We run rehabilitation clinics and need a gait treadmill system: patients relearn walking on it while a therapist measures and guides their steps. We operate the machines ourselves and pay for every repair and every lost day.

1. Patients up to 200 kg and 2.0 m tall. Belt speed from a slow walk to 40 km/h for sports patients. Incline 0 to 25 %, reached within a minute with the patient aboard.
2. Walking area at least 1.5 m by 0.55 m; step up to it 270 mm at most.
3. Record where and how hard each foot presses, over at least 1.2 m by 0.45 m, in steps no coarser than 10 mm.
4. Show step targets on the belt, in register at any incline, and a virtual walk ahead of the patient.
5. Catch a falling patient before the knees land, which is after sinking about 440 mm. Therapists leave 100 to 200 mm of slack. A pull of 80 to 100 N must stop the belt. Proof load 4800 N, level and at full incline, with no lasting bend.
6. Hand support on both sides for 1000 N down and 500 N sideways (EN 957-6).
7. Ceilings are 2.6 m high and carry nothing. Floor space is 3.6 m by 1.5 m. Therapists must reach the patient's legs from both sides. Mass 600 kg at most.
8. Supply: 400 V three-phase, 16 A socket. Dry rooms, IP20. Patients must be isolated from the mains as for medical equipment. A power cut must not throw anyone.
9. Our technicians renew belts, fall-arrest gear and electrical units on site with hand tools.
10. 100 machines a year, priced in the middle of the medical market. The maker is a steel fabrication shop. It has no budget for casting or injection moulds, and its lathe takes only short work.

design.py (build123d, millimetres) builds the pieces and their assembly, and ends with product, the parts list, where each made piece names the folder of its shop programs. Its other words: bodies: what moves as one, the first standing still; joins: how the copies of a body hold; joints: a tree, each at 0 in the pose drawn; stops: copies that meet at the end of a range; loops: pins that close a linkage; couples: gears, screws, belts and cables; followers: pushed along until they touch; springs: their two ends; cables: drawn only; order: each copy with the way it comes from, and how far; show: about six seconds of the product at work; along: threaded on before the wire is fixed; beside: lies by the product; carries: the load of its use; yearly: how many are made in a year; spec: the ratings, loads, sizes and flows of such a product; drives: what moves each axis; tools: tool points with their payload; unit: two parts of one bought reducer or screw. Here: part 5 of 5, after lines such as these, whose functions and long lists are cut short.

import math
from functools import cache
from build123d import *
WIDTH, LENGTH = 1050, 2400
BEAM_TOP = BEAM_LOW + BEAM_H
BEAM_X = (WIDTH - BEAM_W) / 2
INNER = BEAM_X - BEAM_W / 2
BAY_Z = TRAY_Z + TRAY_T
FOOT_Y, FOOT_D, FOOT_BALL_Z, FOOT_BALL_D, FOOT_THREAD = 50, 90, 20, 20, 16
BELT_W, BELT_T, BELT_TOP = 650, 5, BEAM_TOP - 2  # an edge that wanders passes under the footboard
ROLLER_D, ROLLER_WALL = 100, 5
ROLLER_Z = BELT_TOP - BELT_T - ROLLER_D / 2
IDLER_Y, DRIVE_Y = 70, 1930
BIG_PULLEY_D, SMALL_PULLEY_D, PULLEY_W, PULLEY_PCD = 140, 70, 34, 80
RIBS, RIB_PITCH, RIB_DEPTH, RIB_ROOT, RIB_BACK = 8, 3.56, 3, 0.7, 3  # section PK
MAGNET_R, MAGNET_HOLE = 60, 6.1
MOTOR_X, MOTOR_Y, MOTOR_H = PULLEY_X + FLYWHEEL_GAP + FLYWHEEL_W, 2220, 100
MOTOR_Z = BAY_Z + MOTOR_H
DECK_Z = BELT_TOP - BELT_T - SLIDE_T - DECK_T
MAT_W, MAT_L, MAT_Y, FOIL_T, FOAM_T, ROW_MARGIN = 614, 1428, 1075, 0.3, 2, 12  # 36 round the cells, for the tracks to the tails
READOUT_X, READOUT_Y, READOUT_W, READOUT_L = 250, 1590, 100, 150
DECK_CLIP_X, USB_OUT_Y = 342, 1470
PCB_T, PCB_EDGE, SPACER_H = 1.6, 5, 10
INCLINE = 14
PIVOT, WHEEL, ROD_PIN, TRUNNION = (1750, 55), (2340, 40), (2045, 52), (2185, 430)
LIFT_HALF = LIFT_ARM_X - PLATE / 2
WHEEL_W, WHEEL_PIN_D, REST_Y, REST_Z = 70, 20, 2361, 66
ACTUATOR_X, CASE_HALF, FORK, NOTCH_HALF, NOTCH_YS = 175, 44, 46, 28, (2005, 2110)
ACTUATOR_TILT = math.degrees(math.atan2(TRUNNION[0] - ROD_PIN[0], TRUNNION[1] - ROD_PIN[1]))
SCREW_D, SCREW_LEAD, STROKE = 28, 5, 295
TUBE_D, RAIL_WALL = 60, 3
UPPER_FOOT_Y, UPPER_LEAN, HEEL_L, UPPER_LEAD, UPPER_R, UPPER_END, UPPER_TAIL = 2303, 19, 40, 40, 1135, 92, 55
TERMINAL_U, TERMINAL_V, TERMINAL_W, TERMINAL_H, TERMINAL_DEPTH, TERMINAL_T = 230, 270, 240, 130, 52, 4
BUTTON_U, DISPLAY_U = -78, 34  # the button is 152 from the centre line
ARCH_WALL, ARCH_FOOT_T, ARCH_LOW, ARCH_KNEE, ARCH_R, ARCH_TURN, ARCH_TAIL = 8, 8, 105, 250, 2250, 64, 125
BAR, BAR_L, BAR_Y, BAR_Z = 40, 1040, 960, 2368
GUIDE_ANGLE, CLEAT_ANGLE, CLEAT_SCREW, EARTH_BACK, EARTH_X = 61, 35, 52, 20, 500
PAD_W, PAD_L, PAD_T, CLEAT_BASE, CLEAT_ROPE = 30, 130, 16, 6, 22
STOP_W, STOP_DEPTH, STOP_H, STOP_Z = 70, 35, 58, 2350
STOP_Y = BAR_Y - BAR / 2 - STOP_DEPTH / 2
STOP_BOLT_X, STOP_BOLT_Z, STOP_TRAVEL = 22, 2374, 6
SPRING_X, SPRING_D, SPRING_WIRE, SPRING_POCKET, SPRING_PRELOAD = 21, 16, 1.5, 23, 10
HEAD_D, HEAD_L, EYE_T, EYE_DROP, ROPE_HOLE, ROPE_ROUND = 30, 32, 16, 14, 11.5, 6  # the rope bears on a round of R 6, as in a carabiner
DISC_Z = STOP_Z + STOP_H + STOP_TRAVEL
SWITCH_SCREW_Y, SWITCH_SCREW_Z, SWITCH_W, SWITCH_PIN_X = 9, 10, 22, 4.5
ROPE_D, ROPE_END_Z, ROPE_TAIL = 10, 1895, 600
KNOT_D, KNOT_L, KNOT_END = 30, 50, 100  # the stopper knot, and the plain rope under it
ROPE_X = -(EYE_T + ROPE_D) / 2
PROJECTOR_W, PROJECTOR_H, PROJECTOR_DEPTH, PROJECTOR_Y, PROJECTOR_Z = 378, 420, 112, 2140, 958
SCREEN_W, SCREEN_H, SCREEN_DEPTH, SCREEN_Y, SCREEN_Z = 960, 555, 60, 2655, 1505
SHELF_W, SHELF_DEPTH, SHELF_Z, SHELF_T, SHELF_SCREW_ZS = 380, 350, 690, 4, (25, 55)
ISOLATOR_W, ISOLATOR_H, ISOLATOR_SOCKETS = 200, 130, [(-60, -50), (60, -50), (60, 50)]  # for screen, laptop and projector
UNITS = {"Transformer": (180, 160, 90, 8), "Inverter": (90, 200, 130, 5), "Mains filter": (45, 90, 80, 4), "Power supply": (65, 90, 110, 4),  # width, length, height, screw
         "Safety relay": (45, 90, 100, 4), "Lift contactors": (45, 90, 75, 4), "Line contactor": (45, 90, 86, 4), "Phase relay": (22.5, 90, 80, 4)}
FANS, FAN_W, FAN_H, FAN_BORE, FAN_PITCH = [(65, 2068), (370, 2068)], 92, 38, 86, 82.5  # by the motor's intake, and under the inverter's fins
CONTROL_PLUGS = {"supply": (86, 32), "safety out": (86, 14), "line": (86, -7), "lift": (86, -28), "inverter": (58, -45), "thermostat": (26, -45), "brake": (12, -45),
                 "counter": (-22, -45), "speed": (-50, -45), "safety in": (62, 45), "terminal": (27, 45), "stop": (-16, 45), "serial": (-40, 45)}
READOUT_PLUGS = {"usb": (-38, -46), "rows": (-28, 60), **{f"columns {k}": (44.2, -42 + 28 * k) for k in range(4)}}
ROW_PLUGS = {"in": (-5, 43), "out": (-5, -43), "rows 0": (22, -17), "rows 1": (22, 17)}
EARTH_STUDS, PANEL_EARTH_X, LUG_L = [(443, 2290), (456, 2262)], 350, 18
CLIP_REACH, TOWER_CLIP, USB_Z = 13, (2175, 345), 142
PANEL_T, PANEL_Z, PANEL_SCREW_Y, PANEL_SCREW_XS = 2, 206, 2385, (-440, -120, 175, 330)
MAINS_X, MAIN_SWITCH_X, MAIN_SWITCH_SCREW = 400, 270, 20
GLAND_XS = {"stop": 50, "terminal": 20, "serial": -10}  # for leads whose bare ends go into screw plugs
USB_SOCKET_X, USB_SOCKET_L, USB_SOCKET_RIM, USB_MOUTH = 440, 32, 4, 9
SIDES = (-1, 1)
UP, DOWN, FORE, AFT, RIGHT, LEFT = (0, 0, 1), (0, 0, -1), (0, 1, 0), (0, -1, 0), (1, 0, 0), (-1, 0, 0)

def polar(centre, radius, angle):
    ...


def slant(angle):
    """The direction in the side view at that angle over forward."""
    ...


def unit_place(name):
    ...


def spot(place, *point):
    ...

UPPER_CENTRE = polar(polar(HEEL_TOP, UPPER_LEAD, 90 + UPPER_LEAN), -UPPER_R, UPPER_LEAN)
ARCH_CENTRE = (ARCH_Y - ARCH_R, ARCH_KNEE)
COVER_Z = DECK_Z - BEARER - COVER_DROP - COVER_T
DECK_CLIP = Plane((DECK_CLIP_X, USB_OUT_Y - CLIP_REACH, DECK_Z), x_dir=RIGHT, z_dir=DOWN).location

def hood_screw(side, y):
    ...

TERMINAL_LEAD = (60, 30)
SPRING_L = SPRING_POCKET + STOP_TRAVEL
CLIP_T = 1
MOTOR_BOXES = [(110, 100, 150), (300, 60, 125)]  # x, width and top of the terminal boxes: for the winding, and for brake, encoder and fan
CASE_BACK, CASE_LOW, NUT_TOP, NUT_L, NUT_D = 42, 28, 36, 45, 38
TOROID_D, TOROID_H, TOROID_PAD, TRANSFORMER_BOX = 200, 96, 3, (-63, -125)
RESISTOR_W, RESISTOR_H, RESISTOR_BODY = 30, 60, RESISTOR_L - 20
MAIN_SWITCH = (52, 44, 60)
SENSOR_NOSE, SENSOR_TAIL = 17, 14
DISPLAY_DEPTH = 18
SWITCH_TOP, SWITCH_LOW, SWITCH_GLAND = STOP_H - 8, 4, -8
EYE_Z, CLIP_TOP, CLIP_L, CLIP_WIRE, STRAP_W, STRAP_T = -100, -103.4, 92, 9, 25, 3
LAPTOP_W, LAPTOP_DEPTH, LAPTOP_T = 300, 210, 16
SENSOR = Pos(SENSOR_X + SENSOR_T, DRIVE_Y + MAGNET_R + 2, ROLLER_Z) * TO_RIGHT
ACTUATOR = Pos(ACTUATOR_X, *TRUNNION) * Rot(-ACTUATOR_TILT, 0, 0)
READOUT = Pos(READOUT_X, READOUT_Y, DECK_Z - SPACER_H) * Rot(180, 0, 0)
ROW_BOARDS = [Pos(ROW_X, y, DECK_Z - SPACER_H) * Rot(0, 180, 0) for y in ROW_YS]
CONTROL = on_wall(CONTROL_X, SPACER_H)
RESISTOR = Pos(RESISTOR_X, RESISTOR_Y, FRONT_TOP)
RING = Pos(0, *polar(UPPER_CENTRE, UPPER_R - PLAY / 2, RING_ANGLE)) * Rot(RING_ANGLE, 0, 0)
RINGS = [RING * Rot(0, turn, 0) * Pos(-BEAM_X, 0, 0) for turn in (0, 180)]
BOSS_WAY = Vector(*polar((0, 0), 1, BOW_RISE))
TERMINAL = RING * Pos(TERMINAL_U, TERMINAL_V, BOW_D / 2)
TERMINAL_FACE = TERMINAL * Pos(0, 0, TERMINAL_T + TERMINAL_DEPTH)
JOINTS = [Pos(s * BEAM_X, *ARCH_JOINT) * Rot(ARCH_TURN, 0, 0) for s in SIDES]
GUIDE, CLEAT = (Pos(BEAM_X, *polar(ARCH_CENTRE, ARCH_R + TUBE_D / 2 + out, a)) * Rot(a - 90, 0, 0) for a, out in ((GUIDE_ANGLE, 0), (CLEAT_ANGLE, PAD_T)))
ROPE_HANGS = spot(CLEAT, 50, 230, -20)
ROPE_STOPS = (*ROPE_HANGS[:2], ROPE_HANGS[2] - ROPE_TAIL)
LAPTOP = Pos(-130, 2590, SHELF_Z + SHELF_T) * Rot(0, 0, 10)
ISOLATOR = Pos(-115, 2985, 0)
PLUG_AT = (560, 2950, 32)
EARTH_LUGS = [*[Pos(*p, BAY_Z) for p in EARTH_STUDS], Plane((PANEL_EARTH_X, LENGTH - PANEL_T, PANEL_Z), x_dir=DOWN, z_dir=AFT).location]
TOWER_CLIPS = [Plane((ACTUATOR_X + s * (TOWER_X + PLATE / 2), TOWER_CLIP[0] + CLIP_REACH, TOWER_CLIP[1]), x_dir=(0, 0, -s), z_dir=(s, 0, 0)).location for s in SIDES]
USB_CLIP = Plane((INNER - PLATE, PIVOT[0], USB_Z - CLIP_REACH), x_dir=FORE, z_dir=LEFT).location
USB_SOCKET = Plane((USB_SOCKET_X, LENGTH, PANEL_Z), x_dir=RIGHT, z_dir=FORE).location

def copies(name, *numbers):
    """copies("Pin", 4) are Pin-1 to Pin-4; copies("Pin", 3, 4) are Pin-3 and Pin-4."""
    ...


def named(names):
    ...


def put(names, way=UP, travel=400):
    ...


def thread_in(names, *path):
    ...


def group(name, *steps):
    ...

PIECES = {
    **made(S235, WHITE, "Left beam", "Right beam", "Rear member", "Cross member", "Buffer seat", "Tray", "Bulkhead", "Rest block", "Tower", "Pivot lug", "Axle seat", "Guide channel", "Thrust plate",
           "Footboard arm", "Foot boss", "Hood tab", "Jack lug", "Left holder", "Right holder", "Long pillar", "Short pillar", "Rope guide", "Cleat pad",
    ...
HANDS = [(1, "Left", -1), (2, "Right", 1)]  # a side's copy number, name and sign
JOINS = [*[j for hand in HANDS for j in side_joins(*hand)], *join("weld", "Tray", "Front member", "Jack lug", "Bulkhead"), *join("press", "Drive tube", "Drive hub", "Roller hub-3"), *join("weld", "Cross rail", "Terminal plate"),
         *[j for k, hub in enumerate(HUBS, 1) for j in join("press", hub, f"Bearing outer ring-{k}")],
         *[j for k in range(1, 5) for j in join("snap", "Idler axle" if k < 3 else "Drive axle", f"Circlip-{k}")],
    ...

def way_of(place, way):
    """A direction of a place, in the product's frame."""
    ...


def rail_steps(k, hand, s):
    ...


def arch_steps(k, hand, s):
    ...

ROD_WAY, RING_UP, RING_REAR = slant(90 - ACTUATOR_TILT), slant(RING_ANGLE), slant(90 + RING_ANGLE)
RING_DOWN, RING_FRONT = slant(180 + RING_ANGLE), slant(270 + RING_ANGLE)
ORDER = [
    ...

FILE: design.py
    thread_in("Signal clip-1", (-40, 0, 0), (0, 0, 300)), thread_in("Clip screw-1", (-40, 0, 0), (0, 0, 300)), put("Power clip", RIGHT, 600), put("Clip screw-2", RIGHT, 600),
    thread_in("Signal clip-2", (-20, 0, 0), (0, 0, 200)), thread_in("Clip screw-3", (-20, 0, 0), (0, 0, 200)),
    put("Transformer", UP, 500), put(copies("Earth washer", 2)), put(copies("Earth lug", 2)), put([*copies("Transformer screw", 4), *copies("Unit screw", 13, 14), *copies("Earth stud", 2)]),
    put(["Lift gearmotor", "Lift screw", "Lift nut", "Push tube"], ROD_WAY, 600), put(copies("Pivot shim", 5, 8), UP, 100), put("Pivot screw-3", LEFT, 600), put("Pivot screw-4", RIGHT, 600),
    thread_in("Rod screw", (100, 0, 0), (0, 0, -100)), thread_in("Rod nut", (-40, 0, 0), (0, 0, -100)),
    group("panel", put("Front panel"), put("Main switch", AFT, 80), put([*copies("Main switch screw", 2), "Mains gland", *copies("Gland", 3), "USB socket", "Earth stud-3"], FORE, 40),
          put(["Mains gland nut", *copies("Gland nut", 3), "Socket nut", "Earth washer-3"], AFT, 80), put("Earth lug-3", AFT, 40), put("Earth nut", AFT, 40)),
    put("@panel", FORE, 120), put(copies("Panel screw", 4)),

    *[step for k, hand, _ in HANDS for step in (group(f"{hand} holder", put(f"{hand} holder"), put(f"End nut-{3 * k}", UP, 40)), put(f"@{hand} holder", AFT, 250))],
    put(["Left footboard", "Right footboard"], UP, 100), put(["Left wide strip", "Right wide strip", *copies("Narrow strip", 2)], UP, 40),
    put([*copies("Footboard screw", 22), *copies("End screw", 6)], UP, 60), put(["Left guard", "Right guard"], AFT, 150), put(copies("Guard washer", 4), AFT, 60),
    put([*copies("Guard screw", 4), *copies("Beam cap", 2)], AFT, 60), put("Access cap-1", LEFT, 40), put("Access cap-2", RIGHT, 40),
    put("Hood"), *[put(copies("Hood screw", 2 * k - 1, 2 * k), hood_screw(s, 0)[1], 120) for k, _, s in HANDS],

    *[step for hand in HANDS for step in rail_steps(*hand)],
    thread_in("Left side bar", (0, 0, 20), (150, 0, 0), (0, 0, 800)), thread_in("Right side bar", (0, 0, 20), (-150, 0, 0), (0, 0, 800)), put(copies("Side bar screw", 2), UP, 40),
    group("column", put("Cross plate"), put("Column", UP, 100), put(copies("Column screw", 2), DOWN, 60), put(copies("Slot nut", 5, 6), UP, 600), put(["Slot nut-1", "Slot nut-3"]), put(["Slot nut-2", "Slot nut-4"]),
          put(copies("Column bracket", 2), AFT, 60), put(copies("Bracket screw", 2), UP, 60), put(copies("Bracket screw", 3, 4), AFT, 60),
          put("Column yoke", AFT, 100), put(copies("Yoke screw", 4), AFT, 100), put(copies("Yoke nut", 2), LEFT, 40), put(copies("Yoke nut", 3, 4), RIGHT, 40)),
    put("@column", FORE, 200), put(copies("Cross plate screw", 2), UP, 600),
    group("projector", put(["Projector", "Projector window", "Projector eye"]), put("Projector yoke", FORE, 100), put(copies("Projector screw", 4), FORE, 100)),
    put("@projector", UP, 500), put(["Tilt screw-1", "Knob-1"], LEFT, 150), put(["Tilt screw-2", "Knob-2"], RIGHT, 150),
    group("terminal", put("Terminal case"), put(copies("Insert", 4), RING_FRONT, 40), put(["Display", "Stop button"], RING_REAR, 80), put("Button nut", RING_FRONT, 80)),
    group("cross rail", put("Cross rail"), *[put(f"Rail plug-{k}", way_of(place, -BOSS_WAY), 60) for k, place in enumerate(RINGS, 1)], put("Terminal plate", RING_REAR, 60),
          *[put(f"{name}-{k}", way_of(place, -BOSS_WAY), 100) for name in ("Ring saddle", "Saddle screw") for k, place in enumerate(RINGS, 1)],
          put("Gland-4", RING_FRONT, 60), put("Gland nut-4", RING_REAR, 60), put("@terminal", RING_REAR, 100), put(copies("Terminal screw", 4), RING_FRONT, 60)),
    put("@cross rail", RING_UP, 200), put(copies("Ring cap", 2), RING_DOWN, 60), put(copies("Ring screw", 4), RING_DOWN, 60),

    *[step for hand in HANDS for step in arch_steps(*hand)],
    group("fall stop", put("Stop housing"), put("Plunger bush-1", DOWN, 60), put("Plunger bush-2", UP, 60), put("Plunger", DOWN, 120), put(copies("Stop spring", 2), UP, 100),
          put("Stop disc", UP, 60), put("Disc nut", UP, 60), put("Housing screw", AFT, 40), put(["Stop switch", "Switch pin"], RIGHT, 60), put(copies("Switch screw", 2), RIGHT, 60)),
    group("crossbar", put("Crossbar"), put([*copies("Bar sleeve", 2), *copies("Stub plate", 2)], FORE, 60), put(copies("Arch stub", 2), FORE, 60), put("Crossbar cap-1", LEFT, 40), put("Crossbar cap-2", RIGHT, 40),
          put("Bar plate", DOWN, 40), put(copies("Bar plate screw", 2), DOWN, 40), put("@fall stop", AFT, 100), put(copies("Housing bolt", 2), AFT, 150), put(copies("Housing nut", 2), FORE, 60)),
    put("@crossbar", slant(90 + ARCH_TURN), 200), put(copies("Stub screw", 4), slant(180 + ARCH_TURN), 60), put(copies("Earth screw", 2), UP, 60), put(copies("Earth screw", 3, 4), slant(ARCH_TURN), 150),
    *[{"put": [tie], "in_place": "tied"} for tie in copies("Cable tie", 6)], put("Cleat", slant(CLEAT_ANGLE), 400), put(copies("Cleat screw", 2), slant(CLEAT_ANGLE), 400),
    # The rope's plain tail goes through the plunger's eye, the guide and the cleat with its lever lifted; only then is the stopper knot tied in it.
    put(["Rope eye", "Carabiner", "Harness"], AFT, 1500), {"put": ["Rope stopper-1"], "in_place": "tied"},

    group("screen", put(["Screen case", "Screen panel"]), put("Screen hanger", FORE, 100), put(copies("Screen screw", 4), FORE, 150)),
    group("stand", put("Stand tie"), put(["Left post", "Right post"], UP, 100), put("Stand skid-1", LEFT, 60), put("Stand skid-2", RIGHT, 60), put(copies("Glide nut", 4), DOWN, 40),
          put(copies("Shelf nut", 4), AFT, 40), put(copies("Hanger nut", 2), LEFT, 40), put(copies("Hanger nut", 3, 4), RIGHT, 40), put(copies("Glide", 4), DOWN, 60),
          put(["Skid cap-1", "Skid cap-3"], AFT, 40), put(["Skid cap-2", "Skid cap-4"], FORE, 40), put(copies("Post cap", 2), UP, 40), put("Shelf", AFT, 100), put(copies("Shelf screw", 4), AFT, 400),
          put("@screen", AFT, 400), put(copies("Hanger screw", 2), LEFT, 400), put(copies("Hanger screw", 3, 4), RIGHT, 400), put("Laptop", UP, 200)),
    put("@stand", FORE, 600), put(["Mains plug", "Isolator"], FORE, 300),
]


def lead(d, finish, *points, body="frame"):
    """A cable through these corners, each rounded to 3.4 diameters; a point names its body after x, y, z where that is another."""
    spots = [(Vector(*tuple(p)[:3]), (*p, body)[3]) for p in points]
    ways = [(b - a).normalized() for (a, _), (b, _) in zip(spots, spots[1:])]
    through = [[spots[0][1], list(spots[0][0]), list(ways[0])]]
    for (p, on), before, after in zip(spots[1:], ways, ways[1:]):
        cut = max(3.4 * d * math.tan(math.radians(before.get_angle(after)) / 2), d)
        through += [[on, list(p - before * cut), list(before)], [on, list(p + after * cut), list(after)]]
    return {"d": d, "finish": finish, "through": through + [[spots[-1][1], list(spots[-1][0]), list(ways[-1])]]}


def terminal(name, end, dx, out):
    """A point on a unit's top (end -1) or underside (1), so far out from its wall."""
    return spot(unit_place(name), dx, end * UNITS[name][1] / 2, out)


def board_plug(place, plugs, name, height=7.2):
    return spot(place, *plugs[name], PCB_T + height)


def plug(name):
    return board_plug(CONTROL, CONTROL_PLUGS, name, 8.8)


def from_board(name, y, z):
    """Out of a plug of the control board, and up or down to height z."""
    x, _, level = start = plug(name)
    return [start, (x, y, level), (x, y, z)]


def onto(z, point):
    return [(*point[:2], z), point]


def motor_box(k, dx, dy):
    return MOTOR_X + MOTOR_BOXES[k][0] + dx, MOTOR_Y + dy, MOTOR_Z + MOTOR_BOXES[k][2]


def transformer_box(dx, z):
    return spot(unit_place("Transformer"), TRANSFORMER_BOX[0] + dx, TRANSFORMER_BOX[1], z)


def over(z, start, *rest):
    """Up from a terminal, along at height z, and down onto the last point."""
    return [start, *[(p[0], p[1], z) for p in (start, *rest)], rest[-1]]


def to_gland(name, z):
    """From the control board over the motor, and down to the front panel."""
    x = GLAND_XS[name]
    return [*from_board(name, 2090, z), (x, 2140, z), (x, 2358, z), (x, 2358, PANEL_Z)]


def in_clip(clip, d):
    return spot(clip, 0, -CLIP_REACH, d / 2 + CLIP_T + 0.1)


def to_actuator(side, d, low):
    """Up through a tower's clip, and in a free loop round to the back of the actuator."""
    x, y, _ = in_clip(TOWER_CLIPS[side > 0], d)
    return [(x, y, low), (x, y, 392), (x, y - 95, 392), *[(*spot(ACTUATOR, 18 * side, back, -15), "actuator") for back in (-100, -CASE_BACK)]]


def lug_end(k, out=0):
    return spot(EARTH_LUGS[k], 0, LUG_L + out, 3)


def by_bow(x, out, *angles):
    return [(x, *polar(ARCH_CENTRE, ARCH_R + out, a)) for a in angles]


def coil(points, radius, pitch):
    """The way of a coiled lead round a line through these points."""
    line = Spline(*points)
    turns, way = int(line.length / pitch), []
    for k in range(4 * turns + 1):
        ahead = line % (k / 4 / turns)
        side = ahead.cross(Vector(0, 0.6, 1)).normalized()
        out, turn = (side.rotate(Axis((0, 0, 0), ahead), 90 * (k + j)) for j in (0, 1))
        way.append(["frame", list(line @ (k / 4 / turns) + out * radius), list((turn * 2 * math.pi * radius + ahead * pitch).normalized())])
    return way


def slack(x, z):
    """A loop that hangs in front of the frame, long enough for the full incline, and climbs to the shelf."""
    return [(x, 2470, z), (x, 2490, 12, "floor"), (x, 2700, 12, "floor"), (x, 2860, 120, "floor"), (x, 2860, SHELF_Z + 130, "floor")]


def onto_socket(k):
    """Down onto a socket of the isolator."""
    return [(*spot(ISOLATOR, *ISOLATOR_SOCKETS[k], ISOLATOR_H + out), "floor") for out in (65, 5)]


def to_laptop(x, k):
    return [(x, 2740, SHELF_Z + 130, "floor"), (*spot(LAPTOP, 30 + 30 * k, LAPTOP_W / 2 - 8, LAPTOP_T + 50), "floor"), (*spot(LAPTOP, 30 + 30 * k, LAPTOP_W / 2 - 8, LAPTOP_T), "floor")]


# Supply rails
#   400 V 3~: plug, main switch with a 10 A breaker, filter, isolating transformer (7.5 kVA, 10.8 A), line contactor. From there the inverter, which draws 8.2 A with the motor at
#     4.3 kW, and the lift contactors (1.5 A, for 40 s at a time): with the 230 V tap 8.4 A steady, and 9.9 A while lifting. The motor's 17 A peak lasts seconds, within the breaker's delay.
#   230 V 0.6 A: a tap of the transformer, to the power supply. Screen, projector and laptop hang on an isolating transformer of their own.
#   24 V 5 A: power supply to the two tray fans (0.6 A), the motor's fan (1 A) and the control board (2.7 A), which feeds the motor's brake (1.3 A), safety relay, three contactor coils,
#     the inverter's control side (0.4 A), speed sensor, lift counter and terminal, and makes its own 5 V.
#   5 V 0.3 A: USB from the laptop to the readout board, which makes 3.3 V for itself and the chain of four row boards. Two stock A-to-B leads meet at the front panel's socket:
#     the inner one stays clipped in the frame, and the one on the floor is changed by hand.
# Belt motor and its thermistor: inverter, by a shielded 4 x 1.5 + 2. Its encoder (0.16 mm of belt a pulse): inverter, which holds the speed by it and passes it on to the control board.
# Its brake: the control board's brake plug, through the inverter's brake relay; 16 N m hold 600 N at the belt, where 200 kg on 25 % push 475 N.
# Braking resistor: the inverter's chopper; 200 kg at 10 km/h on 25 % give it 450 W, and its thermostat lies in the line contactor's coil.
# Lift motor and its brake: lift contactors, by 4 x 1.5; each limit switch lies in its contactor's coil. Speed sensor (a check on the ribbed belt) and lift counter: inputs of the control board.
# The lift motor turns as the mains do, so the phase relay watches the line contactor's output. One of its contacts lies in each lift coil's lead, and opens if a phase is swapped or lost
# Stops: the button (terminal lead) and the fall-stop switch (coiled lead) lie in both channels of the safety relay. At once it takes the supply from the lift's coils and the inverter's
# run inputs, and the inverter ramps down; 2 s later it opens safe torque off, the brake's coil and the line contactor. It stays so until the start key is pressed, with both stops
# closed and the contactor's mirror contact showing it open; the processor has no part in this.
# Mains failure, or a tripped breaker: the power supply's buffer keeps the 24 V rail up for 10 s, and with it safety relay, brake coil, and the inverter's control side with its brake relay.
# The inverter lives on the drive's momentum (kinetic back-up) and ramps the belt down at 1.5 m/s2, as it would coast: 0.9 s from 5 km/h, 7.4 s from 40. Only under 0.3 km/h, by the
# encoder, does its relay let the brake in. It then reports a fault, and stays off when the mains return.
# Protective earth: a stud on the tray for the cord, and a second for the front panel; motors and units by their cables; rails and bows by their screws, on bare faces;
# the crossbar by a bridge over each joint.
POWER, SIGNAL, EARTH = "black rubber", "#8e9092 plastic", "#c9d23a plastic"
ROPE_Z, ROPE_BEND = STOP_Z - EYE_DROP, ROPE_ROUND + ROPE_D / 2
ROPE_LEAVES = (ROPE_X, STOP_Y, ROPE_Z - ROPE_BEND)
SWITCH_END = LENGTH - PANEL_T - MAIN_SWITCH[2]
USB_X, USB_Y, TIED_X = in_clip(USB_CLIP, 5)[0], READOUT_PLUGS["usb"][1], BEAM_X - TUBE_D / 2 - 3
USB_OUT, CHAIN_Z = in_clip(DECK_CLIP, 5), COVER_Z + 4
STOP_LEAD = lead(4, POWER, *to_gland("stop", 345), (GLAND_XS["stop"], 2445, PANEL_Z), (120, 2445, 232), (440, 2445, 232), *by_bow(TIED_X, 2.5, 3, 5, 8, 11, 14), *by_bow(438, 8, 17.5, 20.5),
                 *by_bow(TIED_X, 2.5, 25, 28, 33, 38, 39))
# the coil runs over the rope and along the crossbar, clear of the rope, slack or taut
STOP_LEAD["through"] += coil([*by_bow(463, 32, 41), *by_bow(476, 58, 44), *by_bow(BEAM_X, 72, 48, 54), *by_bow(BEAM_X - 8, 76, 61), spot(JOINTS[1], -36, 62, -30), (420, 1004, 2380), (330, 994, 2366), (220, 994, 2360), (140, 994, 2354)], 8, 26)
SWITCH_IN = (STOP_W / 2 + SWITCH_W / 2, STOP_Y, STOP_Z + SWITCH_GLAND)
STOP_LEAD["through"] += lead(4, POWER, (112, 984, 2340), (104, 940, 2336), (84, STOP_Y, 2326), (*SWITCH_IN[:2], 2326), SWITCH_IN)["through"]
ROPE = lead(ROPE_D, "#46525c fabric", spot(Pos(*ROPE_STOPS), 0, 0, -KNOT_L - KNOT_END), ROPE_STOPS, ROPE_HANGS, spot(CLEAT, 0, 110, CLEAT_ROPE), spot(CLEAT, 0, -110, CLEAT_ROPE), *by_bow(BEAM_X, 42, 43, 47, 51, 56),
            spot(GUIDE, 0, 40, 12), spot(GUIDE, 0, -60, 12), (462, 1130, 2332), (400, 1064, 2323), (310, 1030, 2310), (230, 1006, 2307), (140, 985, 2312),
            (60, 948, 2327), (24, STOP_Y, ROPE_Z, "plunger"), (ROPE_X + ROPE_BEND, STOP_Y, ROPE_Z, "plunger"))
ROPE["through"] += [["plunger", list(ROPE_LEAVES), list(DOWN)], ["carabiner", [ROPE_X, STOP_Y, ROPE_END_Z], list(DOWN)]]
# the mains cords of treadmill and projector lie on the floor in loops, which pay out as the frame rises
MAINS_LOOP = [(PLUG_AT[0], 2760), (PLUG_AT[0], 2520), (680, 2520), (680, 3150), (MAINS_X, 3150), (MAINS_X, 2620)]
PROJECTOR_LOOP = [(190, 2560), (190, 3100), (140, 3100), (140, 2700), (90, 2700), (90, 3035)]
CABLES = [
    lead(12, POWER, (*PLUG_AT, "floor"), (PLUG_AT[0], 2860, 32, "floor"), *[(*p, 7, "floor") for p in MAINS_LOOP], (MAINS_X, 2520, PANEL_Z),
         (MAINS_X, SWITCH_END + 9, PANEL_Z), (MAIN_SWITCH_X + MAIN_SWITCH[0] / 2, SWITCH_END + 9, PANEL_Z)),
    lead(10, POWER, *over(352, (MAIN_SWITCH_X, 2360, PANEL_Z + MAIN_SWITCH[1] / 2), (88, 2360), (88, 2044), terminal("Mains filter", -1, 0, 45))),
    lead(10, POWER, terminal("Mains filter", 1, 10, 32), (*terminal("Mains filter", 1, 10, 32)[:2], 125), (268, 2080, 125), transformer_box(-12, 21)),
    lead(10, POWER, transformer_box(8, 74), (288, 2016, 178), *onto(178, terminal("Line contactor", 1, 0, 17.5))),
    lead(10, POWER, *over(398, terminal("Line contactor", -1, 0, 22), terminal("Inverter", -1, -35, 115))),
    lead(10, POWER, *over(412, terminal("Inverter", -1, 4, 90), (motor_box(0, 0, 0)[0], 2060), motor_box(0, 0, 0))),
    lead(6, POWER, *over(384, terminal("Inverter", -1, -20, 100), (-150, 2036), spot(RESISTOR, 100, 0, RESISTOR_H))),
    lead(6, POWER, transformer_box(14, 51), (294, 2010, 155), *onto(155, terminal("Power supply", 1, 15, 11.5))),
    lead(6, POWER, *over(338, terminal("Line contactor", -1, -13, 66), terminal("Lift contactors", -1, -2, 62))),
    lead(5, POWER, *over(336, terminal("Line contactor", -1, 8, 50), terminal("Phase relay", -1, 0, 50))),
    lead(4, SIGNAL, *over(205, terminal("Phase relay", 1, 0, 56), terminal("Lift contactors", 1, 10, 56))),
    lead(8, POWER, terminal("Lift contactors", 1, 0, 44), (*terminal("Lift contactors", 1, 0, 44)[:2], 195), (in_clip(TOWER_CLIPS[1], 8)[0], 2042.5, 195), *to_actuator(1, 8, 195)),

    lead(3, EARTH, lug_end(0), lug_end(0, 16), (*lug_end(0, 16)[:2], 185), (MAINS_X + 12, 2360, PANEL_Z), (MAINS_X + 8, LENGTH - 10, PANEL_Z)),
    lead(3, EARTH, lug_end(1), lug_end(1, 50), (*lug_end(1, 50)[:2], 182), (384, 2366, 182), (384, 2376, PANEL_Z), lug_end(2, 12), lug_end(2)),
    lead(3, SIGNAL, *over(170, terminal("Power supply", 1, 15, 70), (FANS[0][0] - FAN_W / 2 + 4, FANS[0][1] + 28, BAY_Z + FAN_H))),
    lead(3, SIGNAL, terminal("Power supply", 1, 22, 22), (*terminal("Power supply", 1, 22, 22)[:2], 120), (10, 2006, 120), (290, 2006, 120), (300, 2040, 120), (FANS[1][0] - FAN_W / 2, 2040, 120)),
    lead(4, SIGNAL, *over(368, terminal("Power supply", -1, -10, 84), motor_box(1, 16, -15))),
    lead(4, SIGNAL, *from_board("supply", 2036, 205), *onto(205, terminal("Power supply", 1, -10, 37.5))),
    lead(4, SIGNAL, *from_board("safety out", 2048, 205), *onto(205, terminal("Safety relay", 1, -5, 49.5))),
    lead(5, SIGNAL, *from_board("safety in", 2066, 188), *onto(188, terminal("Safety relay", 1, 5, 67.5))),
    lead(4, SIGNAL, *from_board("line", 2046, 331), *onto(331, terminal("Line contactor", -1, -13, 47.5))),
    lead(4, SIGNAL, *from_board("lift", 2036, 331), *onto(331, terminal("Lift contactors", -1, 0, 37.5))),
    lead(6, SIGNAL, *from_board("inverter", 2048, 396), *onto(396, terminal("Inverter", -1, -8, 60))),
    lead(5, SIGNAL, *over(384, motor_box(1, 0, 15), (motor_box(1, 0, 0)[0], 2068), terminal("Inverter", -1, 14, 120))),
    lead(4, SIGNAL, *from_board("brake", 2076, 366), *onto(366, motor_box(1, -16, -15))),
    lead(4, SIGNAL, *from_board("thermostat", 2040, 376), *onto(376, spot(RESISTOR, 54, 0, RESISTOR_H))),
    lead(4, SIGNAL, plug("speed"), (plug("speed")[0], 2044, plug("speed")[2]), (-340, 2044, plug("speed")[2]), (-340, 2044, ROLLER_Z), (-340, DRIVE_Y + MAGNET_R + 2, ROLLER_Z), spot(SENSOR, 0, 0, SENSOR_TAIL)),
    lead(5, SIGNAL, plug("counter"), (plug("counter")[0], 2112, plug("counter")[2]), (in_clip(TOWER_CLIPS[0], 5)[0], 2112, plug("counter")[2]), *to_actuator(-1, 5, plug("counter")[2])),
    lead(5, "#e8e6de plastic", *to_gland("terminal", 355), (GLAND_XS["terminal"], 2460, PANEL_Z), (90, 2460, 245), (400, 2460, 245), (430, 2428, 250), *by_bow(TIED_X, -2, 3, 5, 8, 11, 14), *by_bow(438, -10, 18),
         (438, *polar(UPPER_CENTRE, UPPER_R + 10, 48)), *[(TIED_X, *polar(UPPER_CENTRE, UPPER_R, a)) for a in (55, 58, 64, 70, 74, 76)],
         *[spot(RING, u, v, -26) for u, v in ((432, 70), (380, 150), (320, 215))], spot(TERMINAL, *TERMINAL_LEAD, -50), spot(TERMINAL, *TERMINAL_LEAD, TERMINAL_T + TERMINAL_DEPTH - DISPLAY_DEPTH)),
    *[lead(2, SIGNAL, spot(TERMINAL_FACE, BUTTON_U + 10, v, -32), spot(TERMINAL_FACE, DISPLAY_U - 40, v, -32), spot(TERMINAL_FACE, DISPLAY_U - 40, v, -DISPLAY_DEPTH)) for v in (-7.5, -2.5, 2.5, 7.5)],
    STOP_LEAD,
    lead(5, SIGNAL, *to_gland("serial", 335), (GLAND_XS["serial"], 2450, PANEL_Z), (-40, 2490, 12, "floor"), (-40, 2700, 12, "floor"), *slack(-40, 0)[3:], *to_laptop(-40, 1)),
    lead(5, POWER, spot(READOUT, -READOUT_W / 2, USB_Y, 7), spot(READOUT, -80, USB_Y, 7), (READOUT_X - 80, USB_OUT_Y, DECK_Z - 17), (240, *USB_OUT[1:]), (USB_X, *USB_OUT[1:]), (USB_X, USB_OUT_Y, USB_Z),
         (USB_X, 2120, USB_Z), *[(INNER - 10, y, PANEL_Z) for y in (2180, 2265)], (USB_SOCKET_X, 2305, PANEL_Z), spot(USB_SOCKET, 0, 0, USB_MOUTH - USB_SOCKET_L)),
    lead(5, POWER, spot(USB_SOCKET, 0, 0, USB_SOCKET_RIM - USB_MOUTH), (USB_SOCKET_X, 2490, PANEL_Z), (110, 2540, 12, "floor"), *slack(40, 0)[2:], *to_laptop(40, 3)),
    lead(4, SIGNAL, *over(CHAIN_Z, board_plug(READOUT, READOUT_PLUGS, "rows"), board_plug(ROW_BOARDS[-1], ROW_PLUGS, "in"))),
    *[lead(4, SIGNAL, *over(CHAIN_Z, board_plug(ahead, ROW_PLUGS, "out"), board_plug(behind, ROW_PLUGS, "in"))) for behind, ahead in zip(ROW_BOARDS, ROW_BOARDS[1:])],
    lead(6, POWER, (70, 2215, PROJECTOR_Z - PROJECTOR_H / 2), (70, 2215, 660), (75, 2425, 600), (60, 2490, 300), (0, 2500, 12, "floor"), *slack(0, 0)[2:], *to_laptop(0, 2)),
    lead(7, POWER, (100, 2215, PROJECTOR_Z - PROJECTOR_H / 2), (100, 2215, 670), (110, 2425, 610), (110, 2495, 300), *[(*p, 5, "floor") for p in PROJECTOR_LOOP],
         (*PROJECTOR_LOOP[-1], ISOLATOR_H + 65, "floor"), *onto_socket(2)),
    lead(6, POWER, (-60, SCREEN_Y + 40, SCREEN_Z - 200), (-60, SCREEN_Y + 40, 1150), (-60, 2750, 900), *to_laptop(-60, 0)[1:], body="floor"),
    lead(6, POWER, (-300, SCREEN_Y + 40, SCREEN_Z - 200), (-300, SCREEN_Y + 40, 1150), (-215, 2850, 600), *onto_socket(0), body="floor"),
    lead(4, POWER, *onto_socket(1)[::-1], (80, 2900, 300), (80, 2900, SHELF_Z + 130), *to_laptop(80, 4), body="floor"),
    lead(7, POWER, *[spot(ISOLATOR, x, ISOLATOR_W / 2 + out, z) for x, out, z in ((-60, 0, 60), (-60, 35, 60), (-60, 35, 5), (-185, 35, 5))], body="floor"),
    *[lead(3, EARTH, (s * EARTH_X, BAR_Y, BAR_Z + BAR / 2 + 2.2), (s * EARTH_X, BAR_Y, BAR_Z + 46), spot(place, 0, 62, 20), spot(place, 0, 50, -EARTH_BACK), spot(place, 0, TUBE_D / 2 + 2.2, -EARTH_BACK))
      for s, place in zip(SIDES, JOINTS)],
    ROPE,
]

STAND_FRAME = [*copies("Stand skid", 2), "Stand tie", "Left post", "Right post", *copies("Glide", 4)]
STAND = [*STAND_FRAME, *copies("Glide nut", 4), *copies("Shelf nut", 4), *copies("Hanger nut", 4), *copies("Skid cap", 4), *copies("Post cap", 2), "Shelf", *copies("Shelf screw", 4), "Screen hanger",
         *copies("Screen screw", 4), *copies("Hanger screw", 4), "Screen case", "Screen panel", "Laptop"]
MOVING = {
    "drive roller": ["Drive tube", "Drive hub", "Roller hub-3", *copies("Bearing outer ring", 3, 4), "Roller pulley", *copies("Pulley screw", 6), "Magnet"],
    "idler": ["Idler tube", *copies("Roller hub", 2), *copies("Bearing outer ring", 2)],
    "motor rotor": ["Motor rotor", "Key", "Flywheel", "End washer", "Shaft screw"],
    "lift frame": [*copies("Lift arm", 2), "Lift beam", "Lift tie", *copies("Rod lug", 2), *copies("Bush", 2), *copies("Wheel screw", 2), *copies("Wheel nut", 2), "Rod screw", "Rod nut"],
    "left wheel": ["Wheel-1"], "right wheel": ["Wheel-2"],
    "actuator": ["Lift gearmotor", *copies("Pivot screw", 3, 4)], "lift screw": ["Lift screw"], "ram": ["Lift nut", "Push tube"],
    "plunger": ["Plunger", "Stop disc", "Disc nut"], "switch pin": ["Switch pin"], "carabiner": ["Rope eye", "Carabiner"], "harness": ["Harness"],
}
# What stays on the floor as the frame tilts; the foot pads, the screen stand, the isolator and the plug aren't fixed to each other
FLOOR = named([*copies("Foot pad", 2), *STAND, "Mains plug", "Isolator"])


def all_put(steps):
    return [name for step in steps for name in (all_put(step["steps"]) if "group" in step else step["put"]) if not name.startswith("@")]


BODIES = {"floor": FLOOR, "frame": [c for c in all_put(ORDER) if c not in FLOOR and not any(c in named(b) for b in MOVING.values())], **{name: named(b) for name, b in MOVING.items()}}
RAM_WAY = slant(270 - ACTUATOR_TILT)
RATIO = (BIG_PULLEY_D + RIB_BACK) / (SMALL_PULLEY_D + RIB_BACK)
MOTOR_NM, EFFICIENCY, TOP_SPEED = 14.2, 0.96, 40
ROLLER_NM = round(EFFICIENCY * RATIO * MOTOR_NM, 1)
ROLLER_RPM = round(TOP_SPEED * 1e6 / 60 / math.pi / (ROLLER_D + BELT_T))
RAIL_TIP = (BEAM_X, *polar(UPPER_CENTRE, UPPER_R + TUBE_D / 2, 90))


def hinge(name, on, moves, at, axis=RIGHT, **more):
    return {"name": name, "type": "hinge", "on": on, "moves": moves, "at": list(at), "axis": list(axis), **more}


product = {
    "name": "Gait rehabilitation treadmill with fall-stop arch",
    "yearly": 100,
    "pieces": PIECES,
    "bodies": BODIES,
    "joins": JOINS,
    "joints": [
        hinge("incline", "floor", "frame", (0, FOOT_Y, FOOT_BALL_Z), range=[0, INCLINE]),  # the line through the two ball feet
        hinge("belt", "frame", "drive roller", (0, DRIVE_Y, ROLLER_Z)),
        hinge("idler", "frame", "idler", (0, IDLER_Y, ROLLER_Z)),  # its two screws also draw it through 32 of tension travel, which stretches the belt
        hinge("motor", "frame", "motor rotor", (MOTOR_X, MOTOR_Y, MOTOR_Z)),
        hinge("lift frame", "frame", "lift frame", (0, *PIVOT)),
        hinge("left wheel", "lift frame", "left wheel", (WHEEL_W / 2 - LIFT_HALF, *WHEEL)),
        hinge("right wheel", "lift frame", "right wheel", (LIFT_HALF - WHEEL_W / 2, *WHEEL)),
        hinge("trunnion", "frame", "actuator", (ACTUATOR_X, *TRUNNION)),
        hinge("lift screw", "actuator", "lift screw", (ACTUATOR_X, *TRUNNION), RAM_WAY),
        {"name": "ram", "type": "slide", "on": "actuator", "moves": "ram", "at": [ACTUATOR_X, *TRUNNION], "axis": list(RAM_WAY), "range": [0, STROKE]},
        {"name": "fall stop", "type": "slide", "on": "frame", "moves": "plunger", "at": [0, STOP_Y, STOP_Z], "axis": list(DOWN), "range": [0, STOP_TRAVEL]},
        {"name": "switch", "type": "slide", "on": "frame", "moves": "switch pin", "at": [STOP_W / 2 + SWITCH_PIN_X, STOP_Y, DISC_Z], "axis": list(DOWN), "range": [0, STOP_TRAVEL + 1]},
        {"name": "tether", "type": "cord", "on": "plunger", "moves": "carabiner", "at": list(ROPE_LEAVES), "axis": list(DOWN), "range": [-250, ROPE_TAIL]},  # set in the cleat
        hinge("harness loop", "carabiner", "harness", (ROPE_X, STOP_Y, ROPE_END_Z + CLIP_TOP - CLIP_L), slack=True),
    ],
    "stops": [{"joint": "fall stop", "at": 0, "between": ["Plunger-1", "Stop housing-1"]}, {"joint": "fall stop", "at": STOP_TRAVEL, "between": ["Stop disc-1", "Stop housing-1"]},
              {"joint": "incline", "at": 0, "between": ["Rest block-1", "Lift arm-1"]}, {"joint": "ram", "at": STROKE, "between": ["Lift nut-1", "Lift screw-1"]}],
    # the second loop is no pin in a slot: the lift wheels roll on the floor
    "loops": [{"between": ["ram", "lift frame"], "at": [ACTUATOR_X, *ROD_PIN], "axis": list(RIGHT)},
              {"between": ["floor", "lift frame"], "type": "slot", "along": list(FORE), "at": [0, *WHEEL], "axis": list(RIGHT)}],
    "couples": [{"follows": "idler", "drive": "belt", "between": ["Idler tube-1", "Drive tube-1"], "belt": "Running belt-1"},
                {"follows": "motor", "drive": "belt", "between": ["Flywheel-1", "Roller pulley-1"], "belt": "Ribbed belt-1"},
                {"follows": "lift screw", "drive": "ram", "ratio": -360 / SCREW_LEAD, "between": ["Lift screw-1", "Lift nut-1"], "unit": True}],
    "followers": [{"joint": "switch", "between": ["Switch pin-1", "Stop disc-1"], "toward": -1}],
    "springs": [{"copy": f"Stop spring-{k}", "from": ["frame", [s * SPRING_X, STOP_Y, DISC_Z - SPRING_L]], "to": ["plunger", [s * SPRING_X, STOP_Y, DISC_Z]]} for k, _, s in HANDS],
    # incline: 15 kN on the screw, which moves 1.07 m a radian at the least; 200 kg that land at 2.5 g on the raised deck ask 13 kN
    "drives": [{"joint": "belt", "by": ["Motor stator-1", "Motor rotor-1"], "rated": ROLLER_NM, "peak": round(1.5 * ROLLER_NM), "speed": 6 * ROLLER_RPM, "brake": True},
               {"joint": "incline", "by": ["Lift gearmotor-1", "Lift screw-1"], "rated": 16000, "peak": 21000, "speed": 0.4, "brake": True}],
    "tools": [{"on": "Deck-1", "at": [0, MAT_Y, BEAM_TOP], "payload_kg": 200}],
    "carries": [{"on": ["Slide sheet-1"], "newtons": 2000}, {"on": ["Plunger-1"], "newtons": 2000}],
    "cables": CABLES,
    "order": ORDER,
    "beside": named([*STAND_FRAME, "Isolator"]),
    "show": [{"move": {"belt": 1080}, "seconds": 1.5, "steady": True},
             {"move": {"belt": 3240, "incline": INCLINE, "left wheel": 370, "right wheel": 370}, "seconds": 2.5},
             {"move": {"belt": 4680, "incline": 0, "left wheel": 0, "right wheel": 0}, "seconds": 2},
             {"move": {"belt": 4800, "fall stop": STOP_TRAVEL}, "seconds": 0.6},
             {"move": {"fall stop": 0}, "seconds": 0.4}],
    "spec": {"grams": 476000, "volts": 400, "watts": 5600, "ip": 20,
             # a patient's weight on one hand, and a pull to the side (EN 957-6); the arch's proof load, level and at full incline, and what is left of it at the cleat
             "loads": [{"on": "Upper rail-2", "newtons": 1000, "way": list(DOWN), "at": list(RAIL_TIP)}, {"on": "Upper rail-2", "newtons": 500, "way": list(RIGHT), "at": list(RAIL_TIP)},
                       *[{"on": "Plunger-1", "newtons": 4800, "way": list(way), "at": [0, STOP_Y, ROPE_Z]} for way in (DOWN, slant(270 - INCLINE))],
                       {"on": "Cleat-1", "newtons": 2700, "way": list(slant(90 + CLEAT_ANGLE)), "at": list(spot(CLEAT, 0, 0, CLEAT_ROPE))}]},
}
